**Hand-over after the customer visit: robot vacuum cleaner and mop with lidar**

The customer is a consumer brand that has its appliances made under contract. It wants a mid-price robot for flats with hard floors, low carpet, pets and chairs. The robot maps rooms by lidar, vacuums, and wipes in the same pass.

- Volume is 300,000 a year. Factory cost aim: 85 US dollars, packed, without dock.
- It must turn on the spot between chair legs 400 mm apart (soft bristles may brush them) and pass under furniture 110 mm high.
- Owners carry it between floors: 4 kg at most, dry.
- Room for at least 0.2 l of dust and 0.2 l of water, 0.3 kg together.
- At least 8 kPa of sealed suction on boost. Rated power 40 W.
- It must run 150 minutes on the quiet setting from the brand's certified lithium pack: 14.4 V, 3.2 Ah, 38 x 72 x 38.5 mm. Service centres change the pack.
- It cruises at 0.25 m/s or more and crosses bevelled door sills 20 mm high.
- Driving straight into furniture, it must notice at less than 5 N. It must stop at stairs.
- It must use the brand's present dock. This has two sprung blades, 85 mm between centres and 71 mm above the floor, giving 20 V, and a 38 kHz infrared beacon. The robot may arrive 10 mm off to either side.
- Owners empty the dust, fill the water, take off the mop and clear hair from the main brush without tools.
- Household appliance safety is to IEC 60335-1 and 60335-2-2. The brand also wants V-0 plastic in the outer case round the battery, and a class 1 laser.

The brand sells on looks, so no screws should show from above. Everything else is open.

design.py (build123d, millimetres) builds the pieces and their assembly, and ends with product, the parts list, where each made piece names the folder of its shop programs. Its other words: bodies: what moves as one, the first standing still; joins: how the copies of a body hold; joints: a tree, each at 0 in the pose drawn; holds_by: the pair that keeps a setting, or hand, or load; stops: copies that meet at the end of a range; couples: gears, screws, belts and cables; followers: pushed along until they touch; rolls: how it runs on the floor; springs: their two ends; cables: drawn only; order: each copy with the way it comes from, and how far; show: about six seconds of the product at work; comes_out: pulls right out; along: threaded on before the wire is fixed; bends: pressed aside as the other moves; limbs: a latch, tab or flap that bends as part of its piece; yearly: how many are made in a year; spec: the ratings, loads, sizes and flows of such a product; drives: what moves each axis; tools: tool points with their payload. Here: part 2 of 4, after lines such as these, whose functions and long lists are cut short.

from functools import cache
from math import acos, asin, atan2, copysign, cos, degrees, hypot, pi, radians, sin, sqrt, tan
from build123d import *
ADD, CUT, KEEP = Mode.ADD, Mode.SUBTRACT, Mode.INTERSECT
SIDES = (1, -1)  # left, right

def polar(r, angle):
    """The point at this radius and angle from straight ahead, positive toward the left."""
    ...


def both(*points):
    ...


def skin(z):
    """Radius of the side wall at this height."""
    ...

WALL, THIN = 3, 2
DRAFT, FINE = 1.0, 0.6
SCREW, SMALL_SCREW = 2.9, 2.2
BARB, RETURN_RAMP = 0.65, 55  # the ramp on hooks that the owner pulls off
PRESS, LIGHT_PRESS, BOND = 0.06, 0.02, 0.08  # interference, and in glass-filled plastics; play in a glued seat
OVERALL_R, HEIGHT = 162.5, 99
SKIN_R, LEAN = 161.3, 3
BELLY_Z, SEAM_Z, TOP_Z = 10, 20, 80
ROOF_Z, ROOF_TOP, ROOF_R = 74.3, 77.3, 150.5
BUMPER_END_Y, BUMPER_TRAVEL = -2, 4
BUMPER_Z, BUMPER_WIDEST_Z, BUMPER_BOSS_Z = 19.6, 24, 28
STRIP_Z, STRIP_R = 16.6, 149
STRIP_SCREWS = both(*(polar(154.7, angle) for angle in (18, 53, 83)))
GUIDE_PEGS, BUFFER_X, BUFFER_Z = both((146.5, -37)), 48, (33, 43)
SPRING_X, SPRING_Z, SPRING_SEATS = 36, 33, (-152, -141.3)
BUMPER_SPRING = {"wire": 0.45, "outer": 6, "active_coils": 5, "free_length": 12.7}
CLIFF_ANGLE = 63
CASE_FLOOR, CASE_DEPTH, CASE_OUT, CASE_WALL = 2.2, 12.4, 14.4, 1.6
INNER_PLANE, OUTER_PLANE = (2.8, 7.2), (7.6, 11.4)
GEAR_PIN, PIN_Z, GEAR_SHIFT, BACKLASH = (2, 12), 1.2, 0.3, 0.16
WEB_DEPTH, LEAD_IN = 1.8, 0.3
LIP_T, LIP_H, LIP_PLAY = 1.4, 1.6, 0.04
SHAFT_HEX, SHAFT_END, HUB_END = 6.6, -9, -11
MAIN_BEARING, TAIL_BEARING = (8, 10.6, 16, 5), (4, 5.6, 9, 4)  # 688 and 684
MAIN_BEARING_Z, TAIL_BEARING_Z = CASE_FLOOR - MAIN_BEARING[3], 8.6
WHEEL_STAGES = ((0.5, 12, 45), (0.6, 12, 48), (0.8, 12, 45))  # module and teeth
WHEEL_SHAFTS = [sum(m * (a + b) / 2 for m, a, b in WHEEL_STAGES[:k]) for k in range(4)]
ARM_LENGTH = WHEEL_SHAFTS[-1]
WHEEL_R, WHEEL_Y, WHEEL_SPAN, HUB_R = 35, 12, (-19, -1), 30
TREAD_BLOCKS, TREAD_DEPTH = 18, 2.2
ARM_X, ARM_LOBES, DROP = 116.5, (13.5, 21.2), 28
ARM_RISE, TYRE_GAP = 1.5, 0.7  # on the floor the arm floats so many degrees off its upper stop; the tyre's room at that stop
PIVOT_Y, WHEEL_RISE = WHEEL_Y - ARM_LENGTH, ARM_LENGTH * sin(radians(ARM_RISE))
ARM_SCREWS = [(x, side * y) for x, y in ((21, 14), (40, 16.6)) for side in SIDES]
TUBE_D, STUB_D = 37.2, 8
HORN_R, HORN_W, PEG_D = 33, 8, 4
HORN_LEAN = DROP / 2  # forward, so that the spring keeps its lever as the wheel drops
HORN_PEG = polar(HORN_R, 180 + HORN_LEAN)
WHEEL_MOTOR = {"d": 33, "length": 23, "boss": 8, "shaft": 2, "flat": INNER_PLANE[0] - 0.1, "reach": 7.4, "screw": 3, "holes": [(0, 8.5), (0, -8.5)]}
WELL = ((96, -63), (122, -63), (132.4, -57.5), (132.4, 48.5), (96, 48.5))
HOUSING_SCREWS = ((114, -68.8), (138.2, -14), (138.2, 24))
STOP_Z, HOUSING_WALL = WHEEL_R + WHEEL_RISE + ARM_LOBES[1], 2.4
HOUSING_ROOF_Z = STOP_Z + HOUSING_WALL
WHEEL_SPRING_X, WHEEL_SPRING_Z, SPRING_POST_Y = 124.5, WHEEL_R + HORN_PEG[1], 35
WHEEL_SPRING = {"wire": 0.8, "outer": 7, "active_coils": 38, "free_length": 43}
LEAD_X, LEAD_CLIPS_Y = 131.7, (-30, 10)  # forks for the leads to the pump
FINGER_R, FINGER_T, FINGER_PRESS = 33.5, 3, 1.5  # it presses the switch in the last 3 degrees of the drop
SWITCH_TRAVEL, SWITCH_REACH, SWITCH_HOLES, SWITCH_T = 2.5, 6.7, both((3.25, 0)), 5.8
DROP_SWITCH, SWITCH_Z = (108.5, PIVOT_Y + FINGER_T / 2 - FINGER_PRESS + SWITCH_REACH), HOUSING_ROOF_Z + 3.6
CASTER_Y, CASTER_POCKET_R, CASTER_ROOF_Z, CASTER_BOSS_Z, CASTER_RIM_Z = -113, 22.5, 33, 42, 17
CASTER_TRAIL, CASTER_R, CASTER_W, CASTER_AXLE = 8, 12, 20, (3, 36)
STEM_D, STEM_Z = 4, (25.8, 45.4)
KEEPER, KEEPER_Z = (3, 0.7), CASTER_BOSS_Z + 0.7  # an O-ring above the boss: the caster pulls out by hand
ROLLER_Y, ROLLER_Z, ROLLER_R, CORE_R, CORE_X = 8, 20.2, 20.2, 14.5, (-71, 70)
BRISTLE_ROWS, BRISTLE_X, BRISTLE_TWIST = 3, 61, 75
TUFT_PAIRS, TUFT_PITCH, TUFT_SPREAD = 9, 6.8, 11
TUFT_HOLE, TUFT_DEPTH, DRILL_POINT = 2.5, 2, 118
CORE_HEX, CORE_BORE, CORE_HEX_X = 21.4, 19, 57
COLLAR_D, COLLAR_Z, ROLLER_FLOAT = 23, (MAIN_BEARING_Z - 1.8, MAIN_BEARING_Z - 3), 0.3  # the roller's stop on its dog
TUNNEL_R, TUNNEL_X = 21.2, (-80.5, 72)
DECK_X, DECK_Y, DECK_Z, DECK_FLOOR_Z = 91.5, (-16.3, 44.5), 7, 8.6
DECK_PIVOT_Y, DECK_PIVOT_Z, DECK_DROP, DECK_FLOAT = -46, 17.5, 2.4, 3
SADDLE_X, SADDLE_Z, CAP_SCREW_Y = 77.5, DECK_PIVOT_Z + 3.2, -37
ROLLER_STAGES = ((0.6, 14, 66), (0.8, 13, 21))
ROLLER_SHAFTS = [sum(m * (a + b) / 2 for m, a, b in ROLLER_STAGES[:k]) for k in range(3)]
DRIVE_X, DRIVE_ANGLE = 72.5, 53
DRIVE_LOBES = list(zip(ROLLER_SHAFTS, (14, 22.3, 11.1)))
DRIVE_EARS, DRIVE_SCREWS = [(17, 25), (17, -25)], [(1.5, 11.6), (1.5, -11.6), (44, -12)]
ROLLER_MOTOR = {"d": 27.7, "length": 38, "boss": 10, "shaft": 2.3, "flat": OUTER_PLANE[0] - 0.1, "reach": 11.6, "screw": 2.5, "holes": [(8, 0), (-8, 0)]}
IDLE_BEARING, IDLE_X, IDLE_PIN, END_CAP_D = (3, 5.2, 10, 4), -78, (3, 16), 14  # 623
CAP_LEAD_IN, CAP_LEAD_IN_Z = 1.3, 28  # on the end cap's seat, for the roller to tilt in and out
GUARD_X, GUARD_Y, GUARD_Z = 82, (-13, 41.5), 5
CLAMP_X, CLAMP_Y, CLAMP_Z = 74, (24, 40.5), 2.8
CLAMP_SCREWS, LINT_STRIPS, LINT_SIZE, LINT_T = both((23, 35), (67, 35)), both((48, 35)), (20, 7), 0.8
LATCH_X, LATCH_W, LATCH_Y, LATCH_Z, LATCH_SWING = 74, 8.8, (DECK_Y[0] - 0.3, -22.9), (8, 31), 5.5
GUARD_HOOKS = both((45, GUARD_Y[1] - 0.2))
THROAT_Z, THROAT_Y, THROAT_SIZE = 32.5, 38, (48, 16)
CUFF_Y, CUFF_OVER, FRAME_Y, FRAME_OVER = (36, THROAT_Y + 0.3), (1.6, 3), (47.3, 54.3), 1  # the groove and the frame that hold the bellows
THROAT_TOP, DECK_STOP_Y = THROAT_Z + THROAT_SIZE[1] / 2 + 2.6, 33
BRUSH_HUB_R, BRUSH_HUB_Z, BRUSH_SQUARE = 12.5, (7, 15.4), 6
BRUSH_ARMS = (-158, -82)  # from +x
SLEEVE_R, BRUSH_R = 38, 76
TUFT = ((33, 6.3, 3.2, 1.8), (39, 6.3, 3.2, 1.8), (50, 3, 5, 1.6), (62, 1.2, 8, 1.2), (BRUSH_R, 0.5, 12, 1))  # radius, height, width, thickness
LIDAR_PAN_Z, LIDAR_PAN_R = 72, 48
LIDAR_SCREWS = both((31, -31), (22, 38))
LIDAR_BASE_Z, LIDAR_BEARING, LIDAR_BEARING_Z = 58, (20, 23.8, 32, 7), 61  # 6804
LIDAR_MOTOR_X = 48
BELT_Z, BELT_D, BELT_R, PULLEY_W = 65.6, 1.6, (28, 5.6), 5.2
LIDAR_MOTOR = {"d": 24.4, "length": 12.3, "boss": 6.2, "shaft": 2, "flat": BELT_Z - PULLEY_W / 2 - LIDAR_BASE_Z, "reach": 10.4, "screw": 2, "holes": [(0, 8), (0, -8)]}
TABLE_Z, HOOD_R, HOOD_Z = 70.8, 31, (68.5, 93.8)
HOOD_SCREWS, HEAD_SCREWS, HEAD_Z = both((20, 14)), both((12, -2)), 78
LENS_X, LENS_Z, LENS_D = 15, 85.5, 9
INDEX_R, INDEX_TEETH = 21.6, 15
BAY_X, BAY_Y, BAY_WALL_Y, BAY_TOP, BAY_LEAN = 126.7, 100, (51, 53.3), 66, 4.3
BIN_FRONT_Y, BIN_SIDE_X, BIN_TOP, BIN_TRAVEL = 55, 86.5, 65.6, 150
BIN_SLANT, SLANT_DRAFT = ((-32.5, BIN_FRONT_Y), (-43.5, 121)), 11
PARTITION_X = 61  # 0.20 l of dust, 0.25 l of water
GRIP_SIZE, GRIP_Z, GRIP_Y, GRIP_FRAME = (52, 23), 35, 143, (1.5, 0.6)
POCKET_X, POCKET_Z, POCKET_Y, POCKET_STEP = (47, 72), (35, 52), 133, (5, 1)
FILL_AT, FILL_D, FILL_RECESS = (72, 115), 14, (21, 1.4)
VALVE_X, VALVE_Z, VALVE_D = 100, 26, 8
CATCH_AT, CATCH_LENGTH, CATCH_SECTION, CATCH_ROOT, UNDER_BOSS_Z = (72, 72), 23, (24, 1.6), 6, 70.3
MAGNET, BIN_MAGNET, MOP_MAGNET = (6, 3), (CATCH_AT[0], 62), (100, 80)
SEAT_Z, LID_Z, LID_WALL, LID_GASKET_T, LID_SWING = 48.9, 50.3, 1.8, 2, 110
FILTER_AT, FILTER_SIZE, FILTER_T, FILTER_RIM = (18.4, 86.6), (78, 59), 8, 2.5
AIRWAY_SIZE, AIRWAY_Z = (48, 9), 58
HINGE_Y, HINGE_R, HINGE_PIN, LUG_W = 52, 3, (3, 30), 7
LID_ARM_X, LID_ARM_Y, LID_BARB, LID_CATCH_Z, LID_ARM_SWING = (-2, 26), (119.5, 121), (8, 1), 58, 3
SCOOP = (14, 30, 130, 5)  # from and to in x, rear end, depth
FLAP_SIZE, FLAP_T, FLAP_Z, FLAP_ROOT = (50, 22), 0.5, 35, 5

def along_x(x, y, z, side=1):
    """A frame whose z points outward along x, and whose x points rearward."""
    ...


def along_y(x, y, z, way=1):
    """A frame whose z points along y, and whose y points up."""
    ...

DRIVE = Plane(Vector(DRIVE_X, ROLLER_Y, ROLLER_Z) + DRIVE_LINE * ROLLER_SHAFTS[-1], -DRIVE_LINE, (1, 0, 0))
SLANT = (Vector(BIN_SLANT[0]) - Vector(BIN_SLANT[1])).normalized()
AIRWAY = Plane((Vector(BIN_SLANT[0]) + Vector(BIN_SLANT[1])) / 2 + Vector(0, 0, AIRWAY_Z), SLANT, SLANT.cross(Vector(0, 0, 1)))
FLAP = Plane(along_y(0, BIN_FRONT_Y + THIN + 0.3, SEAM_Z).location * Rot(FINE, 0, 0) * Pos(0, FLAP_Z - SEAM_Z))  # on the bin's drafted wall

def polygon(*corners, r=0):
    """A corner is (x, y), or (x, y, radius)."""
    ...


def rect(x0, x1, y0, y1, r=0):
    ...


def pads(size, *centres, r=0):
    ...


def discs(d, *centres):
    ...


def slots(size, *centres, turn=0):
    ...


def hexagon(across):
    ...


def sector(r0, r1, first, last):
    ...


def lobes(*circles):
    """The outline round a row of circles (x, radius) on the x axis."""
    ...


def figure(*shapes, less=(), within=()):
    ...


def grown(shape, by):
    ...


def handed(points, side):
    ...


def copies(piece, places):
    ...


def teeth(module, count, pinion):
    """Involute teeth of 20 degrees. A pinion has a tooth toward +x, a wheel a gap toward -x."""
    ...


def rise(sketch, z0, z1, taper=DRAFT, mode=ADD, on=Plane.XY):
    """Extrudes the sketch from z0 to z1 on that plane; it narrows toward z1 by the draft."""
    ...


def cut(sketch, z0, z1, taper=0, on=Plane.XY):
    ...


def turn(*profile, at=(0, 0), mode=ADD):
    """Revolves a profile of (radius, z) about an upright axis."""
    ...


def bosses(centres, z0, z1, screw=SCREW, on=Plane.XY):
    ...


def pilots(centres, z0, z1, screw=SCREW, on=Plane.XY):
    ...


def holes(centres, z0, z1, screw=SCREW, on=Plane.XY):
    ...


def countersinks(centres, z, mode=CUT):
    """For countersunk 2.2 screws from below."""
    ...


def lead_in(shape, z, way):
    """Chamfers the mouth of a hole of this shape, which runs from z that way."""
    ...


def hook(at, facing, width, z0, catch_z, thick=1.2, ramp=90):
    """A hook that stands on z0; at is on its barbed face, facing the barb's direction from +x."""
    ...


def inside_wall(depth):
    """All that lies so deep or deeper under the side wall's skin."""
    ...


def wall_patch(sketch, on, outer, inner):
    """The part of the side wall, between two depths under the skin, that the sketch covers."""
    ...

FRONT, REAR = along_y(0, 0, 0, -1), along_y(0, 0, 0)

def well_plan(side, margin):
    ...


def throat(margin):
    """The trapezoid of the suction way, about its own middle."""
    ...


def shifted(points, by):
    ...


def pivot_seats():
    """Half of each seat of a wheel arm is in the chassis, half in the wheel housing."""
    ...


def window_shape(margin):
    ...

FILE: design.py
def make_bumper_strip():
    with BuildPart() as strip:
        turn((STRIP_R, STRIP_Z), (159.2, STRIP_Z, 2), (skin(BUMPER_WIDEST_Z) - 0.4, BUMPER_Z), (STRIP_R, BUMPER_Z))
        rise(rect(-170, 170, -170, BUMPER_END_Y), STRIP_Z, BUMPER_Z, 0, KEEP)
        notches = [polygon((-31, -145), (-25, -153.5), (25, -153.5), (31, -145))]
        notches += [polygon(*(polar(r, side * (CLIFF_ANGLE + angle)) for r, angle in ((147, -8.5), (157.8, -6), (157.8, 0), (157.8, 4.6), (147, 7)))) for side in SIDES]
        cut(figure(*notches), STRIP_Z, BUMPER_Z)
        rise(discs(4, *GUIDE_PEGS), BUMPER_Z, SEAM_Z + 3, 0)
        cut(discs(4.8, *STRIP_SCREWS), STRIP_Z, BUMPER_Z - 1.2)
        holes(STRIP_SCREWS, STRIP_Z, BUMPER_Z, SMALL_SCREW)
    return strip.part


def make_front_window():
    with BuildPart() as window:
        add(wall_patch(window_shape(0), FRONT, 0, WALL + 0.1))
        add(wall_patch(window_shape(2), FRONT, WALL + 0.1, WALL + 1.2))
        add(wall_patch(window_shape(-1.8), FRONT, THIN, WALL + 2), mode=CUT)
    return window.part


def coil(spring, length):
    with BuildPart() as tube:
        rise(figure(discs(spring["outer"]), less=[discs(spring["outer"] - 2 * spring["wire"])]), 0, length, 0)
    return tube.part


def make_bumper_spring():
    return coil(BUMPER_SPRING, SPRING_SEATS[1] - SPRING_SEATS[0])


# ---------------------------------------------------------------- gears and their cases

def gear(stage, plane, pinion=False):
    module, small, large = stage
    rise(teeth(module, small if pinion else large, pinion), *plane, 0)


def web(stage, hub_d, z0, z1):
    """Cores a wheel out between its hub and its rim."""
    module, _, count = stage
    cut(figure(discs(module * (count - 3.1) - 3.4), less=[discs(hub_d)]), z0, z1)


def flatted(motor, less=0):
    """The section of a motor's D shaft."""
    d = motor["shaft"]
    return figure(discs(d - less), less=[rect(d / 4 - less / 2, d, -d, d)])


def shaft_bore(motor, z0, z1):
    """It is pressed on up to the end of the shaft's flat."""
    cut(flatted(motor, PRESS), z0, z1)
    cut(flatted(motor, PRESS - LEAD_IN), z0, z0 + LEAD_IN, 26)


def pinion(stage, plane, motor):
    with BuildPart() as wheel:
        gear(stage, (motor["flat"], plane[1]), True)
        shaft_bore(motor, motor["flat"], plane[1])
    return wheel.part


def cluster(first, second, wheel_inside):
    """The wheel of one stage with the pinion of the next, loose on a greased steel pin."""
    (a0, a1), (b0, b1) = INNER_PLANE, OUTER_PLANE
    with BuildPart() as wheel:
        if wheel_inside:
            gear(first, (a0, a1))
            web(first, 5.5, a0, a0 + WEB_DEPTH)
            gear(second, (a1, b1), True)
        else:
            gear(first, (b0, b1))
            web(first, 5.5, b1, b1 - WEB_DEPTH)
            gear(second, (a0, b0), True)
        cut(discs(GEAR_PIN[0] + 0.15), a0, b1)
    return wheel.part


def output_gear(stage, tail):
    """The last wheel, with the shaft that runs in the main bearing and ends in a hexagon."""
    a0, a1 = INNER_PLANE
    bore, inner_d, _, _ = MAIN_BEARING
    with BuildPart() as wheel:
        gear(stage, (a0, a1 - 0.1))
        rise(discs(inner_d - 0.4), a0, CASE_FLOOR, 0)
        rise(discs(bore), CASE_FLOOR, MAIN_BEARING_Z + 0.2, 0)
        rise(hexagon(SHAFT_HEX), MAIN_BEARING_Z + 0.2, SHAFT_END, FINE)
        if tail:
            web(stage, 9, a1, a1 - 2.2)
            rise(discs(TAIL_BEARING[1] - 0.2), a1 - 0.1, TAIL_BEARING_Z - 0.2, 0)
            rise(discs(TAIL_BEARING[0] - 0.03), TAIL_BEARING_Z - 0.2, CASE_DEPTH, 0)
        pilots([(0, 0)], SHAFT_END, a1 - 1 if tail else a0 + 1)
    return wheel.part


def gear_room(outline, screws, shafts, motor):
    """Hollows a gear case, and gives it its screw bosses, pin seats, main bearing seat and motor holes."""
    pins, output = [(x, 0) for x in shafts[1:-1]], (shafts[-1], 0)
    rise(discs(MAIN_BEARING[2] + 3.6, output), 0, MAIN_BEARING_Z - 1.2)
    cut(grown(outline, -CASE_WALL), CASE_DEPTH, CASE_FLOOR, FINE)
    bosses(screws, CASE_FLOOR, CASE_DEPTH, SMALL_SCREW)
    pilots(screws, CASE_DEPTH, CASE_DEPTH - 7, SMALL_SCREW)
    rise(discs(4.6, *pins), CASE_FLOOR, INNER_PLANE[0] - 0.2, 0)
    cut(discs(GEAR_PIN[0] - LIGHT_PRESS, *pins), PIN_Z, INNER_PLANE[0])
    cut(discs(MAIN_BEARING[2] + BOND, output), CASE_FLOOR, MAIN_BEARING_Z)
    turn((0, CASE_FLOOR), (MAIN_BEARING[2] / 2 + 0.4, CASE_FLOOR), (MAIN_BEARING[2] / 2 - 0.1, CASE_FLOOR - 0.5), (0, CASE_FLOOR - 0.5), at=output, mode=CUT)
    cut(discs(MAIN_BEARING[2] - 2.4, output), MAIN_BEARING_Z, MAIN_BEARING_Z - 2)
    motor_holes(motor, 0, CASE_FLOOR)


def motor_holes(motor, z0, z1, at=(0, 0)):
    cut(figure(discs(motor["boss"] + 0.1, at), discs(motor["screw"] + 0.3, *shifted(motor["holes"], at))), z0, z1)


def gear_lid(circles, wraps, screws, shafts):
    """A lip enters the case at each end, over so many degrees to either side, and locates the cover."""
    pins = discs(GEAR_PIN[0] + 0.08, *((x, 0) for x in shafts[1:-1]))
    rise(figure(grown(lobes(*circles), -0.15), discs(6, *screws)), CASE_DEPTH, CASE_OUT, 0)
    for (x, r), wrap, facing in zip((circles[0], circles[-1]), wraps, (-90, 90)):
        lip = sector(r - CASE_WALL - LIP_PLAY - LIP_T, r - CASE_WALL - LIP_PLAY, facing - wrap, facing + wrap).moved(Pos(x, 0))
        rise(lip, CASE_DEPTH, CASE_DEPTH - LIP_H / 2, 0)
        rise(lip, CASE_DEPTH - LIP_H / 2, CASE_DEPTH - LIP_H, 20)
    rise(discs(4.6, *((x, 0) for x in shafts[1:-1])), CASE_DEPTH, OUTER_PLANE[1] + 0.2, 0)
    cut(pins, OUTER_PLANE[1], PIN_Z + GEAR_PIN[1] + 0.2)
    lead_in(pins, OUTER_PLANE[1] + 0.2, 1)
    cut(discs(4.5, *screws), CASE_OUT, CASE_OUT - 0.9)
    holes(screws, CASE_DEPTH, CASE_OUT, SMALL_SCREW)


def drive_socket(z0):
    """The hub that takes an output shaft's hexagon and bears on the main bearing's inner ring."""
    rise(discs(MAIN_BEARING[1] - 0.2), z0, MAIN_BEARING_Z, FINE)
    cut(hexagon(SHAFT_HEX + 0.15), MAIN_BEARING_Z, SHAFT_END - 0.2, FINE)
    holes([(0, 0)], HUB_END, SHAFT_END)


# ---------------------------------------------------------------- drive wheels

ARM_CIRCLES = ((0, ARM_LOBES[0]), (ARM_LENGTH, ARM_LOBES[1]))


def arm_outline():
    return lobes(*ARM_CIRCLES)


def make_left_wheel_arm():
    """The gear case that swings about its own motor; the horn takes the spring and meets the lower stop."""
    with BuildPart() as arm:
        rise(discs(TUBE_D), 0, CASE_FLOOR, 0)
        rise(arm_outline(), 0, CASE_DEPTH, FINE)
        rise(discs(TUBE_D), 0, -WHEEL_MOTOR["length"] - 2, FINE)
        rise(pads((2.4, TUBE_D + 3.6)), 0, WELL[0][0] + 0.6 - ARM_X, FINE)
        rise(rect(TUBE_D / 2 - 1.2, FINGER_R, -FINGER_T / 2, FINGER_T / 2).moved(Rot(0, 0, 90 + DROP)), 0, DROP_SWITCH[0] - 3 - ARM_X, FINE)
        cut(discs(WHEEL_MOTOR["d"] + 0.8), -WHEEL_MOTOR["length"] - 2, 0, FINE)
        rise(slots((HORN_R, HORN_W), (0, (HORN_R + HORN_W) / 2), turn=90).moved(Rot(0, 0, HORN_LEAN)), 0, 4.4, FINE)
        rise(discs(PEG_D, HORN_PEG), 4.4, 11, FINE)
        gear_room(arm_outline(), ARM_SCREWS, WHEEL_SHAFTS, WHEEL_MOTOR)
    return arm.part


def make_right_wheel_arm():
    with BuildPart() as arm:
        add(mirror(make_left_wheel_arm(), Plane.XZ, Mode.PRIVATE))
    return arm.part


def make_arm_cover():
    axle = (ARM_LENGTH, 0)
    with BuildPart() as cover:
        gear_lid(ARM_CIRCLES, (75, 90), ARM_SCREWS, WHEEL_SHAFTS)
        rise(discs(TAIL_BEARING[2] + 3.4, axle), CASE_DEPTH, TAIL_BEARING_Z)
        cut(discs(TAIL_BEARING[2] + BOND, axle), TAIL_BEARING_Z, TAIL_BEARING_Z + TAIL_BEARING[3])
        lead_in(discs(TAIL_BEARING[2] + BOND, axle), TAIL_BEARING_Z, 1)
        cut(discs(TAIL_BEARING[2] - 2, axle), CASE_DEPTH, CASE_DEPTH + 0.7)
        rise(discs(STUB_D + 4), CASE_OUT, CASE_OUT + 1.4, 0)
        rise(discs(STUB_D), CASE_OUT + 1.4, CASE_OUT + 4.4, 0)
        cut(discs(STUB_D - 3.6), CASE_DEPTH, CASE_OUT + 2.6, DRAFT)
    return cover.part


def make_wheel_pinion():
    return pinion(WHEEL_STAGES[0], INNER_PLANE, WHEEL_MOTOR)


def make_first_gear():
    return cluster(*WHEEL_STAGES[:2], True)


def make_second_gear():
    return cluster(*WHEEL_STAGES[1:], False)


def make_axle_gear():
    return output_gear(WHEEL_STAGES[2], True)


def make_wheel_hub():
    inner, outer = WHEEL_SPAN
    cup_r, cup_z = MAIN_BEARING[2] / 2 + 2.8, MAIN_BEARING_Z - 2
    with BuildPart() as hub:
        turn((0, HUB_END), (5.2, HUB_END), (5.3, cup_z - THIN), (cup_r + 1.8, cup_z - THIN), (cup_r + 1.9, outer - THIN), (HUB_R - 2.4, outer - THIN),
             (HUB_R - 2.2, inner), (HUB_R - 0.2, inner), (HUB_R, outer), (cup_r + 0.1, outer), (cup_r, cup_z), (0, cup_z))
        for k in range(6):
            rise(rect(cup_r + 1, HUB_R - 1.5, -0.7, 0.7), outer - THIN, HUB_END, FINE, on=Plane(Rot(0, 0, 60 * k)))
        drive_socket(cup_z)
    return hub.part


def make_tyre():
    """Two rows of blocks, half a pitch apart."""
    inner, outer = WHEEL_SPAN
    pitch, base = 360 / TREAD_BLOCKS, WHEEL_R - TREAD_DEPTH
    with BuildPart() as tyre:
        for end, start in ((inner, 0), (outer, pitch / 2)):
            blocks = [sector(base - 1, WHEEL_R, start + pitch * (k - 0.23), start + pitch * (k + 0.23)) for k in range(TREAD_BLOCKS)]
            rise(discs(2 * base), (inner + outer) / 2, end)
            rise(figure(*blocks), (inner + outer) / 2, end)
        turn((0, inner), (HUB_R - 0.2, inner), (HUB_R, outer), (0, outer), mode=CUT)
    return tyre.part


def housing_form(wall):
    """The wheel housing's outside, or its inside with wall = 0: high over the tyre, low over the arm."""
    reach = WHEEL_R + TYRE_GAP + wall
    top, chamfer = min(WHEEL_R + WHEEL_RISE + reach, ROOF_Z - 0.3), WHEEL_RISE + reach * sqrt(2)
    low = STOP_Z + wall
    side_view = polygon(*((WHEEL_Y + y, z) for y, z in ((-chamfer, WHEEL_R), (chamfer, WHEEL_R), (chamfer + WHEEL_R - top, top), (top - WHEEL_R - chamfer, top))))
    with BuildPart() as form:
        rise(rect(WELL[0][0] - 0.25 - wall, ARM_X + 0.8 + wall, -70, WELL[-1][1] + 0.25 + wall), WHEEL_R, top + 1, FINE)
        rise(side_view, 90, 125, 0, KEEP, Plane.YZ)
        rise(well_plan(1, 0.25 + wall), WHEEL_R, low, FINE)
    return form.part


def make_left_wheel_housing():
    roof = HOUSING_ROOF_Z
    front_y = PIVOT_Y - HORN_R * sin(radians(HORN_LEAN + ARM_RISE)) - HORN_W / 2 - 0.6
    stop_y = PIVOT_Y + (HORN_W / 2 + (roof - WHEEL_R) * sin(radians(DROP - HORN_LEAN))) / cos(radians(DROP - HORN_LEAN))
    with BuildPart() as housing:
        add(housing_form(HOUSING_WALL))
        rise(discs(7.4, *HOUSING_SCREWS), WHEEL_R, WHEEL_R + THIN, 0)
        add(housing_form(0), mode=CUT)
        pivot_seats()
        cut(rect(ARM_X - 0.8, ARM_X + 12, front_y, stop_y), STOP_Z - 1, roof + 1)
        rise(discs(PEG_D + 0.3, (WHEEL_SPRING_X, SPRING_POST_Y)), roof, ROOF_Z - 1, FINE)
        rise(pads((1.8, 8), (WHEEL_SPRING_X, SPRING_POST_Y + 4)), roof, WHEEL_SPRING_Z - 1.5)
        cut(rect(DROP_SWITCH[0] - 3.8, ARM_X + 0.8, PIVOT_Y - FINGER_R * sin(radians(DROP)) - THIN, PIVOT_Y + FINGER_T / 2 + 0.8), STOP_Z - 1, roof + 1)
        bosses(shifted(SWITCH_HOLES, DROP_SWITCH), roof, SWITCH_Z, SMALL_SCREW)
        pilots(shifted(SWITCH_HOLES, DROP_SWITCH), SWITCH_Z, STOP_Z, SMALL_SCREW)
        rise(pads((1.2, 5), *((LEAD_X + 2.1 * side, y) for side in SIDES for y in LEAD_CLIPS_Y)), roof, roof + 5.5, FINE)
        holes(HOUSING_SCREWS, WHEEL_R, WHEEL_R + THIN)
    return housing.part


def make_right_wheel_housing():
    with BuildPart() as housing:
        add(mirror(make_left_wheel_housing(), Plane.YZ, Mode.PRIVATE))
    return housing.part


WHEEL_SPRING_Y = (PIVOT_Y + HORN_PEG[0] + PEG_D / 2 + 0.35, SPRING_POST_Y - PEG_D / 2 - 0.5)  # its hooks lie round the two pegs


def make_wheel_spring():
    return coil(WHEEL_SPRING, WHEEL_SPRING_Y[1] - WHEEL_SPRING_Y[0])


# ---------------------------------------------------------------- caster

def make_caster_bowl():
    r, rim, half = CASTER_POCKET_R - 1.8, CASTER_RIM_Z, CASTER_W / 2 + 0.4
    arch = rect(-half, half, CASTER_TRAIL - CASTER_R - 0.9, 30, 1.5)
    roof = 2 * CASTER_R + 0.8
    with BuildPart() as bowl:
        turn((0, 5.5), (r - 0.3, 5.5, 9.5), (r, rim), (r - 1.8, rim), (r - 2.1, 7.3, 7.7), (0, 7.3))
        rise(figure(grown(arch, 2.1), within=[discs(2 * r - 1.8)]), 12.5, roof + 1.8, FINE)
        with BuildPart(mode=ADD):
            rise(grown(arch, 2.15), 5, 12.5, 0)
            turn((0, 6.4), (r - 1.2, 6.4, 8.6), (r - 0.9, rim), (0, rim), mode=KEEP)
        cut(arch, 5, roof, FINE)
        cut(pads((6, 2), (0, CASTER_TRAIL - CASTER_R - 0.9)), 5, 10, DRAFT)
        rise(discs(STEM_D + 4.6), roof + 1, CASTER_ROOF_Z, FINE)
        cut(discs(STEM_D - PRESS), CASTER_ROOF_Z, STEM_Z[0])
        cut(discs(CASTER_AXLE[0] - PRESS, (CASTER_TRAIL, CASTER_R)), -r, r, on=Plane.YZ)
    return bowl.part


def make_caster_wheel():
    half, bore = CASTER_W / 2, CASTER_AXLE[0] / 2 + 0.1
    with BuildPart() as wheel:
        with BuildSketch(Plane.XZ):
            with BuildLine():
                ThreePointArc((CASTER_R - 3, -half), (CASTER_R, 0), (CASTER_R - 3, half))
                Polyline((CASTER_R - 3, half), (bore + 0.1, half), (bore, 0), (bore + 0.1, -half), (CASTER_R - 3, -half))
            make_face()
        revolve(axis=Axis.Z)
        for way in SIDES:
            turn((3.4, way * half), (CASTER_R - 4.6, way * half), (CASTER_R - 4.8, way * 1.2), (3.6, way * 1.2), mode=CUT)
    return wheel.part


STEM_PROFILE = ((0, STEM_Z[0]), (STEM_D / 2 - 0.3, STEM_Z[0]), (STEM_D / 2, STEM_Z[0] + 0.3), (STEM_D / 2, STEM_Z[1] - 0.6), (STEM_D / 2 - 0.6, STEM_Z[1]), (0, STEM_Z[1]))
GROOVE_D, GROOVE_Z = 3.2, (KEEPER_Z - 0.6, KEEPER_Z + 0.6)


def make_caster_stem():
    """Knurled where it stands in the bowl."""
    with BuildPart() as stem:
        turn(*STEM_PROFILE)
        cut(figure(discs(STEM_D + 1), less=[discs(GROOVE_D)]), *GROOVE_Z)
    return stem.part

# ---------------------------------------------------------------- brush deck

def arch(r, z0):
    """The tunnel's section: round over the roller, and widening down to z0."""
    foot = r + (ROLLER_Z - z0) * tan(radians(DRAFT))
    return figure(discs(2 * r, (ROLLER_Y, ROLLER_Z)), polygon((ROLLER_Y - foot, z0), (ROLLER_Y + foot, z0), (ROLLER_Y + r, ROLLER_Z), (ROLLER_Y - r, ROLLER_Z)),
                  less=[rect(-50, 50, -20, z0)])


def tunnel(wall, z0, x1):
    with BuildPart() as form:
        rise(arch(TUNNEL_R + wall, z0), -100, 100, 0, on=Plane.YZ)
        rise(rect(TUNNEL_X[0] - 0.4 - wall, x1, -50, 50), z0, 50, FINE, KEEP)
    return form.part


def drive_ears():
    return [DRIVE.from_local_coords(ear) for ear in DRIVE_EARS]


def make_brush_deck():
    front, rear = DECK_Y
    seat_x = IDLE_X + 1
    seat_wall = polygon((seat_x - 0.25, 44), (seat_x + 0.1, DECK_Z + 2), (seat_x + 2.6 - CAP_LEAD_IN, DECK_Z + 2), (seat_x + 2.6, CAP_LEAD_IN_Z), (seat_x + 2.75, 44))  # for the end cap
    with BuildPart() as deck:
        rise(rect(-DECK_X, DECK_X, front, rear, 1), DECK_PIVOT_Z, DECK_Z)
        cut(rect(THIN - DECK_X, DECK_X + 5, front + 2.9, rear - THIN), DECK_PIVOT_Z, DECK_FLOOR_Z, DRAFT)
        add(tunnel(THIN, DECK_FLOOR_Z - 0.5, TUNNEL_X[1] + 0.3))
        # Hinge arms with the windows for the guard's latches, rear rests, throat and the lugs for the gear case
        for side in SIDES:
            x, half = side * LATCH_X, LATCH_W / 2 + 0.3
            yoke = rect(x - 7.5, x + 7.5, -28.5, front + 1.5, 1)
            rise(figure(yoke, pads((5, 24), (side * 70.7, DECK_PIVOT_Y + 8)), less=[rect(x - half, x + half, LATCH_Y[1] - 0.1, 0)]), DECK_PIVOT_Z, DECK_PIVOT_Z - 3, 0)
            rise(figure(yoke, pads((4.4, 23.5), (side * 71, DECK_PIVOT_Y + 7.75)), less=[rect(x - half, x + half, LATCH_Y[1] - 2.8, 0)]), DECK_PIVOT_Z, DECK_PIVOT_Z + 4)
            rise(discs(6), -5, 3.3, 0, on=along_x(SADDLE_X, DECK_PIVOT_Y, DECK_PIVOT_Z, side))
        rise(pads((8, 7), *both((50, rear + 1.5))), DECK_PIVOT_Z, DECK_PIVOT_Z + 2.5)
        rise(rect(-28, 28, ROLLER_Y, THROAT_Y + 0.3, 2), DECK_FLOOR_Z - 0.5, THROAT_TOP, FINE)
        rise(rect(-27.6, 27.6, THROAT_Y - 2, rear - 1), DECK_FLOOR_Z - 0.5, DECK_PIVOT_Z, FINE)
        rise(rect(-26, 26, CUFF_Y[0] - 1.4, CUFF_Y[1]), DECK_FLOOR_Z - 0.5, THROAT_Z + THROAT_SIZE[1] / 2 + CUFF_OVER[1] + 1.2, FINE)
        for ear in drive_ears():
            rise(pads((10, 6.6), (DRIVE_X - 5.03, ear.Y)), DECK_FLOOR_Z - 0.5 if ear.Y > ROLLER_Y else 35, ear.Z + 3.4, FINE)
            rise(discs(5.6, (ear.Y, ear.Z)), TUNNEL_X[1] - 1, DRIVE_X, 0, on=Plane.YZ)
            pilots([(ear.Y, ear.Z)], DRIVE_X, DRIVE_X - 8.2, on=Plane.YZ)
        with BuildPart(mode=CUT):
            add(tunnel(0, DECK_Z - 1, 100))
            rise(rect(DRIVE_X, 110, -50, 50), DECK_Z - 1, DECK_FLOOR_Z, 0, CUT)
            cut(seat_wall, -50, 50, on=Plane.XZ)
        cut(arch(END_CAP_D / 2 + 0.1, DECK_Z), seat_x - 1, seat_x + 4, on=Plane.YZ)
        cut(rect(-25.5, 25.5, ROLLER_Y + TUNNEL_R + 2.4, CUFF_Y[0] - 1.1), DECK_Z, THROAT_Z - THROAT_SIZE[1] / 2 - 2.4, FINE)
        cut(rect(-25.2, 25.2, CUFF_Y[0] - 2.3, GUARD_Y[1] - 0.5), DECK_Z, DECK_PIVOT_Z - THIN, FINE)
        cut(throat(0.3), CUFF_Y[1], ROLLER_Y, FINE, along_y(0, 0, THROAT_Z))
        cut(figure(throat(CUFF_OVER[1]), less=[throat(CUFF_OVER[0])]), CUFF_Y[1], CUFF_Y[0], FINE, along_y(0, 0, THROAT_Z))
        cut(pads((6, 3), (DRIVE_X - 5, max(ear.Y for ear in drive_ears()) + 0.6)), DECK_Z, DECK_PIVOT_Z - 1.5, DRAFT)
        # Slots for the guard
        cut(discs(5.5, *CLAMP_SCREWS), DECK_Z, DECK_Z + 4.5, DRAFT)
        cut(pads((10, 2.4), *shifted(GUARD_HOOKS, (0, -1.1))), DECK_Z, DECK_FLOOR_Z)
    return deck.part


def make_pivot_cap():
    with BuildPart() as cap:
        rise(rect(-3.5, 3.5, -15.5, 3.5, 1), 0, THIN, 0)
        holes([(0, 0)], 0, THIN)
    return cap.part


def make_roller_gear_case():
    axle = (ROLLER_SHAFTS[-1], 0)
    above_floor = rect(DECK_FLOOR_Z + 0.2 - ROLLER_Z, 30, -30, 30).moved(Pos(*axle) * Rot(0, 0, 270 - DRIVE_ANGLE))
    with BuildPart() as case:
        rise(figure(discs(2 * TUNNEL_R - 0.2, axle), within=[above_floor]), 0, CASE_FLOOR, 0)
        rise(slots((2 * DRIVE_EARS[0][1] + 6.6, 6.6), (DRIVE_EARS[0][0], 0), turn=90), 0, CASE_FLOOR, 0)
        rise(lobes(*DRIVE_LOBES), 0, CASE_DEPTH, FINE)
        gear_room(lobes(*DRIVE_LOBES), DRIVE_SCREWS, ROLLER_SHAFTS, ROLLER_MOTOR)
        holes(DRIVE_EARS, 0, CASE_FLOOR)
    return case.part


def make_roller_gear_cover():
    with BuildPart() as cover:
        gear_lid(DRIVE_LOBES, (62, 33), DRIVE_SCREWS, ROLLER_SHAFTS)
    return cover.part


def make_roller_pinion():
    return pinion(ROLLER_STAGES[0], OUTER_PLANE, ROLLER_MOTOR)


def make_roller_cluster_gear():
    return cluster(*ROLLER_STAGES, False)


def make_roller_shaft_gear():
    return output_gear(ROLLER_STAGES[1], False)


def make_drive_dog():
    """Its collar stops the roller, and its nose is tapered, so that the roller tilts off it."""
    shoulder = COLLAR_Z[1] - 3
    with BuildPart() as dog:
        rise(discs(COLLAR_D), *COLLAR_Z, 0)
        rise(hexagon(CORE_HEX - 0.7), COLLAR_Z[0], shoulder, 0)
        rise(hexagon(CORE_HEX - 0.7), shoulder, HUB_END - 3.5, 12)
        cut(discs(CORE_HEX - 6.8), HUB_END - 3.5, MAIN_BEARING_Z - 3.8, DRAFT)
        rise(discs(MAIN_BEARING[1]), MAIN_BEARING_Z - 3.8, HUB_END, FINE)
        drive_socket(COLLAR_Z[0])
    return dog.part


def roller_moulding():
    """Open toward the drive, with a hexagon bore; the closed end holds the idle pin."""
    closed, mouth = CORE_X
    with BuildPart() as core:
        rise(discs(2 * CORE_R), closed, mouth, 0)
        with BuildPart(mode=CUT):
            rise(hexagon(CORE_HEX), mouth, closed + WALL, 0.55)
            cut(figure(discs(2 * CORE_R), less=[discs(CORE_BORE)]), closed, CORE_HEX_X, 0.8)  # leaves a wall under the tufts
        cut(discs(COLLAR_D + 3), mouth, DRIVE_X + COLLAR_Z[1] - ROLLER_FLOAT, DRAFT)
        rise(discs(7), closed + WALL, closed + 10)
        cut(discs(IDLE_PIN[0] + BOND), closed, IDLE_X + IDLE_PIN[1])
    return core.part


def tuft_places():
    """Rows in a V that leads hair to the middle; each frame's z points out of the core. The last tufts stand over the bore's flats."""
    stations = [TUFT_PITCH * (k + 0.5) for k in range(TUFT_PAIRS)]
    return [Rot(0, 0, 90 + 360 * row / BRISTLE_ROWS + BRISTLE_TWIST * (z - stations[-1]) / BRISTLE_X) * Plane.YZ.location * Pos(0, side * z)
            for row in range(BRISTLE_ROWS) for z in stations for side in SIDES]


def make_roller_core():
    r, floor = TUFT_HOLE / 2, CORE_R - TUFT_DEPTH
    with BuildPart() as hole:
        turn((0, CORE_R), (r, CORE_R), (r, floor), (0, floor - r / tan(radians(DRILL_POINT / 2))))
    with BuildPart() as core:
        add(roller_moulding())
        add(copies(hole.part, tuft_places()), mode=CUT)
    return core.part


def make_roller_tuft():
    """Nylon bristles, folded over a wire anchor that is punched into the hole with them."""
    with BuildPart() as tuft:
        loft([Plane.XY.offset(CORE_R) * pads((TUFT_HOLE + 0.5, TUFT_HOLE + 0.5), r=1.2).face(),
              Plane.XY.offset(ROLLER_R) * pads((TUFT_SPREAD, TUFT_PITCH - 0.1), r=1.2).face()], ruled=True)
        rise(discs(2 * ROLLER_R - 0.02), -TUFT_PITCH, TUFT_PITCH, 0, KEEP, Plane.XZ)
        rise(discs(TUFT_HOLE + PRESS), CORE_R, CORE_R - TUFT_DEPTH, 0)
    return tuft.part


def make_end_cap():
    _, _, outer_d, width = IDLE_BEARING
    with BuildPart() as cap:
        turn((0, -1.5), (END_CAP_D / 2 - 0.1, -1.5), (END_CAP_D / 2, width), (END_CAP_D / 2 + 4, width), (END_CAP_D / 2 + 4, width + 1.6), (0, width + 1.6))
        cut(discs(outer_d - PRESS), 0, width + 1.6)
        cut(discs(outer_d - 2.5), 0, -0.5)
    return cap.part


def guard_latch():
    """A U that stands up through the deck's hinge arm; a finger presses its free leg back, and the barb lets go."""
    (back, front), (low, top), catch = LATCH_Y, LATCH_Z, DECK_PIVOT_Z + 0.1
    side = polygon((GUARD_Y[0] + 1, GUARD_Z), (back - 1.4, GUARD_Z, 1.5), (back - 1.7, top - 1.4, 1), (front + 2.2, top - 1.4, 1), (front + 1.3, low), (front + 0.15, low),
                   (front, catch), (front - BARB - 0.1, catch), (front - BARB - 0.1, catch + 0.4), (front + 0.3, catch + 3.5), (front + 0.75, top, 2),
                   (back - 0.3, top, 2), (back, DECK_Z), (GUARD_Y[0] + 1, DECK_Z))
    with BuildPart() as latch:
        rise(side, -LATCH_W, LATCH_W, 0, on=Plane.YZ)
        rise(pads((LATCH_W, 60)), GUARD_Z, top + 1, FINE, KEEP)
    return latch.part


def make_brush_guard():
    shroud_x = BRISTLE_X + 1.5
    axis = (ROLLER_Y, ROLLER_Z)
    with BuildPart() as guard:
        rise(rect(-GUARD_X, GUARD_X, *GUARD_Y, 1), GUARD_Z, DECK_Z, 0)
        for side in SIDES:
            rise(figure(discs(2 * CORE_R + 6.4, axis), within=[rect(-20, 30, 0, GUARD_Z + 1)]), side * shroud_x, side * (CLAMP_X - 1), 0, on=Plane.YZ)
        cut(discs(2 * CORE_R + 2.6, axis), 2 - CLAMP_X, CLAMP_X - 2.5, on=Plane.YZ)
        cut(discs(2 * TUNNEL_R, axis), -shroud_x, shroud_x, on=Plane.YZ)
        rise(pads((2.4, 7), (IDLE_X + 2.2, ROLLER_Y)), DECK_Z, ROLLER_Z - END_CAP_D / 2 - 0.05)  # holds the end cap up
        cut(rect(-BRISTLE_X - 1.3, BRISTLE_X + 1.3, SCRAPER[1][0] - 0.1, SCRAPER[0][0] + 0.1), GUARD_Z, SCRAPER[0][1] + 0.1)
        bosses(CLAMP_SCREWS, DECK_Z, DECK_Z + 3.4, SMALL_SCREW)
        pilots(CLAMP_SCREWS, GUARD_Z, DECK_Z + 3.4, SMALL_SCREW)
        add(copies(guard_latch(), [Pos(side * LATCH_X, 0) for side in SIDES]))
        for x, y in GUARD_HOOKS:  # tabs that go in first
            cut(pads((9.4, 1), (x, y + 0.48)), GUARD_Z, DECK_Z)
            hook((x, y), 90, 9, DECK_Z, DECK_FLOOR_Z + 0.1)
    return guard.part


SCRAPER = ((28, GUARD_Z + 0.8), (26.6, GUARD_Z + 0.8), (26.6, GUARD_Z), (23.2, GUARD_Z), (19.4, 1.2), (20, 0.6), (23.6, GUARD_Z - 0.9), (28, GUARD_Z - 0.9))


def make_scraper():
    with BuildPart() as scraper:
        rise(polygon(*SCRAPER), -BRISTLE_X - 1, BRISTLE_X + 1, 0, on=Plane.YZ)
    return scraper.part


def make_scraper_clamp():
    with BuildPart() as clamp:
        rise(rect(-CLAMP_X, CLAMP_X, *CLAMP_Y, 1), CLAMP_Z, GUARD_Z, 0)
        cut(rect(-BRISTLE_X - 1.3, BRISTLE_X + 1.3, 20, SCRAPER[0][0] + 0.3), GUARD_Z - 0.75, GUARD_Z)
        cut(pads([size + 0.6 for size in LINT_SIZE], *LINT_STRIPS), CLAMP_Z, CLAMP_Z + LINT_T + 0.1)
        countersinks(CLAMP_SCREWS, CLAMP_Z)
    return clamp.part


def make_lint_strip():
    with BuildPart() as strip:
        rise(pads(LINT_SIZE), 0, LINT_T, 0)
    return strip.part


BELLOWS_WALL, BELLOWS_COLLAR, BELLOWS_BORE, CUFF_SQUEEZE = 0.8, 4.5, FRAME_OVER - 0.1, 0.15
FOLDS, FOLD_PITCH, FOLD_DEPTH, FOLD_WALL = 2, 5.6, 4, 0.9
BELLOWS = (*((y, CUFF_OVER[0] - CUFF_SQUEEZE, FOLD_WALL) for y in CUFF_Y),
           *((CUFF_Y[1] + k * FOLD_PITCH / 2, BELLOWS_BORE + k % 2 * FOLD_DEPTH, FOLD_WALL) for k in range(1, 2 * FOLDS + 1)),
           (BAY_WALL_Y[0] - 1, BELLOWS_BORE, BELLOWS_WALL), (FRAME_Y[1], BELLOWS_BORE, BELLOWS_WALL),
           (BIN_FRONT_Y + 0.55, 2.2, BELLOWS_WALL))  # y, the bore's size over the throat, wall


def make_bellows():
    """A cuff pressed into the deck's groove, thin folds that let the deck float, a sleeve round the frame with two collars astride the bay's wall, and a lip on the bin."""
    on = along_y(0, 0, THROAT_Z)
    with BuildPart() as bellows:
        loft([on.offset(y) * throat(size + wall).face() for y, size, wall in BELLOWS], ruled=True)
        rise(throat(CUFF_OVER[1] + CUFF_SQUEEZE), *CUFF_Y, 0, on=on)
        rise(throat(BELLOWS_COLLAR), BAY_WALL_Y[0] - 1.4, BAY_WALL_Y[0] - 0.4, 0, on=on)
        rise(throat(BELLOWS_COLLAR), BAY_WALL_Y[1] + 0.2, FRAME_Y[1], 0, on=on)
        rise(throat(BELLOWS[-1][1] + BELLOWS_WALL), BIN_FRONT_Y - 0.1, BELLOWS[-1][0], 0, on=on)
        loft([on.offset(y) * throat(size).face() for y, size, _ in BELLOWS], ruled=True, mode=CUT)
    return bellows.part


def make_bellows_frame():
    """It keeps the sleeve open against the suction."""
    on = along_y(0, 0, THROAT_Z)
    with BuildPart() as frame:
        rise(throat(FRAME_OVER), FRAME_Y[1], FRAME_Y[0], FINE, on=on)
        cut(throat(FRAME_OVER - 1.6), FRAME_Y[1], FRAME_Y[0], FINE, on)
    return frame.part


# ---------------------------------------------------------------- side brush

def arm_roots():
    """The band that joins both arms, let into the hub's rim."""
    first, last = (angle + 90 for angle in BRUSH_ARMS)
    return sector(BRUSH_HUB_R - 3.5, BRUSH_HUB_R + 0.6, first - 2, last + 48)


def make_side_brush_hub():
    low, high = BRUSH_HUB_Z
    with BuildPart() as hub:
        turn((0, low), (BRUSH_HUB_R - 0.1, low + 0.8, 6), (BRUSH_HUB_R, high), (0, high))
        cut(figure(discs(2 * BRUSH_HUB_R - 7.6), less=[discs(11.4)]), high, low + 4.5, DRAFT)
        cut(pads((BRUSH_SQUARE + 0.2, BRUSH_SQUARE + 0.2)), high, low + 4, FINE)
        cut(discs(6.2), low - 1, low + 2.4)
        holes([(0, 0)], low, high)
        cut(arm_roots(), low - 1, 12)
    return hub.part


def make_bristle_tuft():  # drawn as the floor bends it
    with BuildPart() as tuft:
        loft([Plane.YZ.offset(r) * pads((width, thick), (0, z)).face() for r, z, width, thick in TUFT], ruled=True)
    return tuft.part


def make_side_brush_arms():
    """Two swept arms that droop to the floor; each ends in a sleeve over its tuft."""
    root_r, root_z, *root = TUFT[0]
    with BuildPart() as arm:
        rise(polygon((5, 9.2), (16, 9.2, 20), (SLEEVE_R - 8, 4.7, 10), (SLEEVE_R, 4.3), (SLEEVE_R, 8.3), (SLEEVE_R - 8, 8.5, 10), (16, 12, 20), (5, 12)), -12, 12, 0, on=Plane.XZ)
        rise(polygon((8, 5), (19, -1.2, 20), (SLEEVE_R - 8, -2.8), (SLEEVE_R + 1, -2.9), (SLEEVE_R + 1, 2.9), (SLEEVE_R - 8, 2.2), (20, 3.2, 16), (9, 9)), 0, 13, 0, KEEP)
        cut(pads(root, (0, root_z)), root_r, SLEEVE_R + 1, on=Plane.YZ)
    with BuildPart() as arms:
        for angle in BRUSH_ARMS:
            add(arm.part.moved(Rot(0, 0, angle)))
        cut(discs(2 * BRUSH_HUB_R + 0.4), 0, 13)
        rise(arm_roots(), 9.2, 12, 0)
    return arms.part


# ---------------------------------------------------------------- lidar

def make_lidar_base():
    bore, inner_d, _, width = LIDAR_BEARING
    top, motor = LIDAR_BASE_Z + THIN, (LIDAR_MOTOR_X, 0)
    spokes = [lobes((0, 9), (hypot(x, y), 4.6)).moved(Rot(0, 0, degrees(atan2(y, x)))) for x, y in LIDAR_SCREWS]
    with BuildPart() as base:
        rise(figure(lobes((0, HOOD_R), (LIDAR_MOTOR_X, 14)), *spokes), LIDAR_BASE_Z, top, 0)
        rise(discs(inner_d - 0.6), top, LIDAR_BEARING_Z, 0)
        turn((0, top), ((bore - BOND) / 2, top), ((bore - BOND) / 2, LIDAR_BEARING_Z + 3), (bore / 2 - 0.2, LIDAR_BEARING_Z + width - 0.5), (0, LIDAR_BEARING_Z + width - 0.5))
        cut(discs(16.2), LIDAR_BEARING_Z + width, top, FINE)
        cut(discs(6), LIDAR_BASE_Z, top)
        pitch = 360 / INDEX_TEETH  # one tooth is half as wide as the others: it marks straight ahead
        rise(figure(*(sector(INDEX_R - 0.6, INDEX_R + 0.6, 180 + pitch * k, 180 + pitch * (k + (0.5 if k else 0.25))) for k in range(INDEX_TEETH))), top, top + 3, 0)
        bosses(LIDAR_SCREWS, top, LIDAR_PAN_Z - THIN)
        pilots(LIDAR_SCREWS, LIDAR_PAN_Z - THIN, top)
        motor_holes(LIDAR_MOTOR, LIDAR_BASE_Z, top, motor)
    return base.part


def groove(r):
    """The flanks and floor of a belt's groove, from below."""
    floor = r - BELT_D / 2
    return (r + 1.2, BELT_Z - 1.6), (floor, BELT_Z - 0.75), (floor, BELT_Z + 0.75), (r + 1.2, BELT_Z + 1.6)


def make_lidar_turntable():
    _, _, outer_d, width = LIDAR_BEARING
    r, under = BELT_R[0], TABLE_Z - THIN
    with BuildPart() as table:
        turn((0, under), (r - 2.6, under), (r - 2.5, BELT_Z - 2.6), (r + 1.2, BELT_Z - 2.6), *groove(r), (r + 1.15, TABLE_Z), (0, TABLE_Z))
        turn((outer_d / 2 - 1.5, under), (outer_d / 2 - 1.5, LIDAR_BEARING_Z + width), ((outer_d + BOND) / 2, LIDAR_BEARING_Z + width),
             ((outer_d + BOND) / 2, LIDAR_BEARING_Z + width - 3), (outer_d / 2 + 0.15, LIDAR_BEARING_Z + 0.5), (outer_d / 2 + 1.9, LIDAR_BEARING_Z + 0.5), (outer_d / 2 + 2, under))
        cut(figure(discs(5), discs(2.4, (0, INDEX_R))), under, TABLE_Z)
        for centres, top in ((HOOD_SCREWS, HOOD_Z[1] - 1.6), (HEAD_SCREWS, HEAD_Z)):
            bosses(centres, TABLE_Z, top, SMALL_SCREW)
            pilots(centres, top, top - 7, SMALL_SCREW)
    return table.part


def hood_room():
    with BuildPart() as room:
        rise(discs(2 * HOOD_R - 3.2), HOOD_Z[0], HOOD_Z[1] - 1.6, FINE)
    return room.part


def make_lidar_hood():
    with BuildPart() as hood:
        turn((0, HOOD_Z[0]), (HOOD_R, HOOD_Z[0]), (HOOD_R - 0.3, HOOD_Z[1], 1.5), (0, HOOD_Z[1]))
        add(hood_room(), mode=CUT)
        cut(discs(LENS_D + 1, *both((LENS_X, LENS_Z))), 40, 15, FINE, FRONT)
        holes(HOOD_SCREWS, HOOD_Z[1], HOOD_Z[1] - THIN, SMALL_SCREW)
    return hood.part


def make_lidar_pulley():
    r, low, high = BELT_R[1], BELT_Z - PULLEY_W / 2, BELT_Z + PULLEY_W / 2
    with BuildPart() as pulley:
        turn((0, low), (r + 1.2, low), *groove(r), (r + 1.2, high), (0, high))
        shaft_bore(LIDAR_MOTOR, low, high)
    return pulley.part


def make_lidar_belt():
    path = lobes((0, BELT_R[0]), (LIDAR_MOTOR_X, BELT_R[1])).face().outer_wire()
    with BuildPart() as belt:
        sweep(Plane(path @ 0, z_dir=path % 0) * discs(BELT_D).face(), path)
    return belt.part


# ---------------------------------------------------------------- bin and tank

def bin_plan():
    front, back = BIN_SLANT
    return polygon((*front, 3), (BIN_SIDE_X, BIN_FRONT_Y, 3), (BIN_SIDE_X, BAY_Y + 0.5), (BAY_X - 0.3, BAY_Y + 0.5), (BAY_X - 0.3, 170),
                   (0.3 - BAY_X, 170), (0.3 - BAY_X, back[1]), back)


def bin_rooms(inset):
    """Dust at the front, water beside and behind it."""
    inside, back = grown(bin_plan(), -inset), BIN_SLANT[1][1]
    dust = figure(inside, within=[rect(-60, PARTITION_X + 1 - inset, 0, back + 2 - inset)])
    water = figure(inside, less=[rect(-140, PARTITION_X - 1 + inset, 0, back - 1 + inset + 1)], within=[discs(2 * (SKIN_R + 5))])
    return dust, water


def bin_fascia():
    return rect(0.3 - BAY_X, -60, BAY_Y + 0.5, 170)


def pocket_shapes(step=0):
    (x0, x1), (z0, z1) = POCKET_X, POCKET_Z
    r = (z1 - z0) / 2 - 0.5
    return figure(*(polygon(*handed([(x0 + step, z0, 1), (x1, z0, r), (x1, z1, r), (x0 + step, z1, 1)], side)) for side in SIDES))


def pocket_wells(margin):
    """The plans of the three walls round the pockets in the rear face."""
    x0, x1, half = POCKET_X[0] + POCKET_STEP[0], POCKET_X[1], GRIP_SIZE[0] / 2
    return ((rect(-half - margin, half + margin, GRIP_Y - margin, 170, 1 + margin), GRIP_Z - GRIP_SIZE[1] / 2, GRIP_Z + GRIP_SIZE[1] / 2),
            (pads((x1 - x0 + 2 * margin, 40), *both(((x0 + x1) / 2, POCKET_Y + 20 - margin)), r=1 + margin), *POCKET_Z))


CATCH_NOSE = ((-2.4, BIN_TOP + 1), (0, BIN_TOP - 1.2), (2.4, BIN_TOP + 1))
NOTCH_Y = CATCH_AT[1] + CATCH_LENGTH + 0.45  # the nose bears on the notch's front flank, and draws the bin home


def dust_mouth():
    return pads([size - 2 * FILTER_RIM for size in FILTER_SIZE], FILTER_AT, r=2)


def lid_notch(margin=0):
    """Where the lid's barb catches, seen from the front."""
    return rect(LID_ARM_X[1] - LID_BARB[0] - 1 - margin, LID_ARM_X[1] + 1 + margin, SEAT_Z + 0.8 - margin, LID_CATCH_Z + 0.1 + margin)


def make_bin_body():
    """The tank stands to the full height; the dust room ends lower, in the seat for its lid."""
    roof, back, (scoop_x0, scoop_x1, scoop_y, scoop_depth) = BIN_TOP - THIN, BIN_SLANT[1][1], SCOOP
    with BuildPart() as rooms:
        for plan, top in zip(bin_rooms(THIN + 0.3), (SEAT_Z - LID_WALL, roof)):
            rise(plan, SEAM_Z, top, FINE)
        add(inside_wall(THIN + 0.2), mode=KEEP)
        for plan, low, _ in pocket_wells(1.6):
            rise(plan, roof, low - THIN, FINE, CUT)
        rise(discs(FILL_RECESS[0] + 4, FILL_AT), roof, roof - FILL_RECESS[1], 0, CUT)
        rise(pads((CATCH_SECTION[0] + 9, 7), (CATCH_AT[0], NOTCH_Y)), roof, roof - 1, 0, CUT)
        rise(rect(scoop_x0 - THIN, scoop_x1 + THIN, back, scoop_y + THIN, 2), roof, roof - scoop_depth, DRAFT, CUT)
        rise(discs(MAGNET[0] + 3.6, BIN_MAGNET), roof, roof - MAGNET[1], 0, CUT)
        rise(rect(VALVE_X - 8.8, VALVE_X - 6.4, BAY_Y, 170), roof, SEAM_Z, FINE, CUT)  # the outlet draws from under this wall, near the floor
    with BuildPart() as body:
        rise(figure(bin_plan(), less=[rect(-60, PARTITION_X - 1.6, 0, back)]), SEAM_Z, BIN_TOP, FINE)
        rise(bin_plan(), SEAM_Z, SEAT_Z, FINE)
        add(inside_wall(0), mode=KEEP)
        with BuildPart(mode=ADD):  # the right wing is a wall only, since the blower stands before it
            rise(bin_fascia(), SEAM_Z, BIN_TOP, FINE)
            add(inside_wall(0), mode=KEEP)
            add(inside_wall(THIN + 0.2), mode=CUT)
        add(rooms.part, mode=CUT)
        with BuildPart(mode=CUT):  # wells that core the pockets' walls out from above
            for plan, _, high in pocket_wells(-0.3):
                rise(plan, BIN_TOP, high + THIN, FINE)
            turn((0, 0), (skin(BIN_TOP) - 2.8, 0), (skin(BIN_TOP) - 1.8, BIN_TOP), (0, BIN_TOP), mode=KEEP)
        cut(pads(GRIP_SIZE, (0, GRIP_Z), r=1.5), OVERALL_R, GRIP_Y, DRAFT, REAR)
        add(wall_patch(pads([size + 2 * GRIP_FRAME[0] for size in GRIP_SIZE], (0, GRIP_Z), r=2.5), REAR, -1, GRIP_FRAME[1]), mode=CUT)
        add(wall_patch(pocket_shapes(), REAR, -1, POCKET_STEP[1]), mode=CUT)
        cut(pocket_shapes(POCKET_STEP[0]), OVERALL_R, POCKET_Y, DRAFT, REAR)
        # The lid's opening, hinge lugs, catch and finger scoop
        cut(dust_mouth(), SEAT_Z, SEAT_Z - THIN)
        lug = figure(discs(2 * HINGE_R, (HINGE_Y, LID_Z)), rect(HINGE_Y - HINGE_R, HINGE_Y + HINGE_R, LID_Z - HINGE_R, LID_Z), rect(HINGE_Y, BIN_FRONT_Y + 1, LID_Z - HINGE_R, SEAT_Z))
        for side in SIDES:
            rise(lug, side * (HINGE_PIN[1] / 2 - LUG_W), side * HINGE_PIN[1] / 2, 0, on=Plane.YZ)
        cut(discs(HINGE_PIN[0] + BOND, (HINGE_Y, LID_Z)), -HINGE_PIN[1] / 2, HINGE_PIN[1] / 2, on=Plane.YZ)
        cut(lid_notch(), -back, -LID_ARM_Y[1] - LID_BARB[1] - 0.3, on=FRONT)
        cut(rect(scoop_x0, scoop_x1, back - 3, scoop_y, 2), BIN_TOP, BIN_TOP - scoop_depth, DRAFT)
        # Dust inlet, water outlet, filler, the magnet's seat and the notch for the catch
        cut(throat(-1), BIN_FRONT_Y - 1, BIN_FRONT_Y + 3.5, on=along_y(0, 0, THROAT_Z))
        cut(discs(VALVE_D, (-VALVE_X, VALVE_Z)), BAY_Y, BAY_Y + 3.5, on=REAR)
        cut(discs(FILL_RECESS[0], FILL_AT), BIN_TOP, BIN_TOP - FILL_RECESS[1])
        cut(discs(FILL_D, FILL_AT), BIN_TOP, roof - THIN)
        cut(discs(MAGNET[0] + BOND, BIN_MAGNET), BIN_TOP, BIN_TOP - MAGNET[1])
        cut(polygon(*shifted(CATCH_NOSE, (NOTCH_Y, 0))), *(CATCH_AT[0] + side * (CATCH_SECTION[0] / 2 + 1) for side in SIDES), on=Plane.YZ)
    return body.part


def lid_plan():
    (x, y), (w, d) = FILTER_AT, FILTER_SIZE
    return figure(grown(bin_plan(), (SEAM_Z - LID_Z) * tan(radians(FINE))), within=[rect(-60, x + w / 2 + LID_WALL - 0.02, 0, y + d / 2 + LID_WALL - 0.02)])


def lid_room():
    with BuildPart() as room:
        rise(grown(lid_plan(), -LID_WALL), LID_Z, BIN_TOP - LID_WALL, FINE)
    return room.part


def lid_airway(margin=0):
    return pads((AIRWAY_SIZE[0] * abs(SLANT.Y) + 2 * margin, AIRWAY_SIZE[1] + 2 * margin), (AIRWAY.origin.Y, AIRWAY_Z), r=2)

def make_bin_lid():
    """It opens the dust room's whole top. Clean air gathers over the filter, and leaves by the slanted side."""
    (x, y), (w, d), ceiling = FILTER_AT, FILTER_SIZE, BIN_TOP - LID_WALL
    (root, tip), (front, back), (barb_w, barb) = LID_ARM_X, LID_ARM_Y, LID_BARB
    reach = BIN_FRONT_Y + (LID_Z - SEAM_Z) * tan(radians(FINE)) - HINGE_Y
    heel = polygon(polar(reach * sqrt(2), 45 - LID_SWING), polar(HINGE_R - 0.2, 90 - LID_SWING), (0, 0), polar(HINGE_R - 0.2, -LID_SWING))  # it meets the bin's wall
    with BuildPart() as lid:
        rise(lid_plan(), LID_Z, BIN_TOP, FINE)
        rise(figure(discs(2 * HINGE_R - 0.2), rect(0, reach + 1, 0, HINGE_R - 0.1), heel), LUG_W + 0.25 - HINGE_PIN[1] / 2, HINGE_PIN[1] / 2 - LUG_W - 0.25, 0, on=along_x(0, HINGE_Y, LID_Z))
        cut(discs(HINGE_PIN[0] + 0.25), -HINGE_PIN[1], HINGE_PIN[1], on=along_x(0, HINGE_Y, LID_Z))
        rise(figure(rect(root - 2.4, tip, front, back), rect(root - 2.4, root, y + d / 2 + 1, back)), LID_Z, BIN_TOP, FINE)
        rise(polygon((back - 0.5, LID_Z), (back, LID_Z), (back + barb, LID_Z + 2), (back + barb - 0.08, LID_CATCH_Z), (back - 0.5, LID_CATCH_Z)), tip - barb_w, tip - 0.3, 0, on=Plane.YZ)
        add(lid_room(), mode=CUT)
        cut(lid_airway(), -60, x - w / 2 - 3, on=Plane.YZ)
        # Ribs that the filter is pushed against, and two that grip its edge
        rise(pads((w, 1.4), *((x + 0.5, y + side * d / 6) for side in SIDES)), ceiling, LID_Z + FILTER_T, FINE)
        rise(pads((1.6, 4), *((x - w / 2 - 0.64, y + side * (d / 2 - 4)) for side in SIDES)), ceiling, LID_Z, FINE)
    return lid.part


def make_lid_gasket():
    """Drawn free; lid and filter squeeze it by 30 %."""
    with BuildPart() as gasket:
        rise(figure(lid_plan(), less=[dust_mouth()]), 0, LID_GASKET_T, 0)
    return gasket.part


def make_inlet_flap():
    """Bonded along its top. The air stream lifts it, and it falls shut when the blower stops."""
    with BuildPart() as flap:
        rise(pads(FLAP_SIZE, r=2), 0, FLAP_T, 0, on=FLAP)
    return flap.part
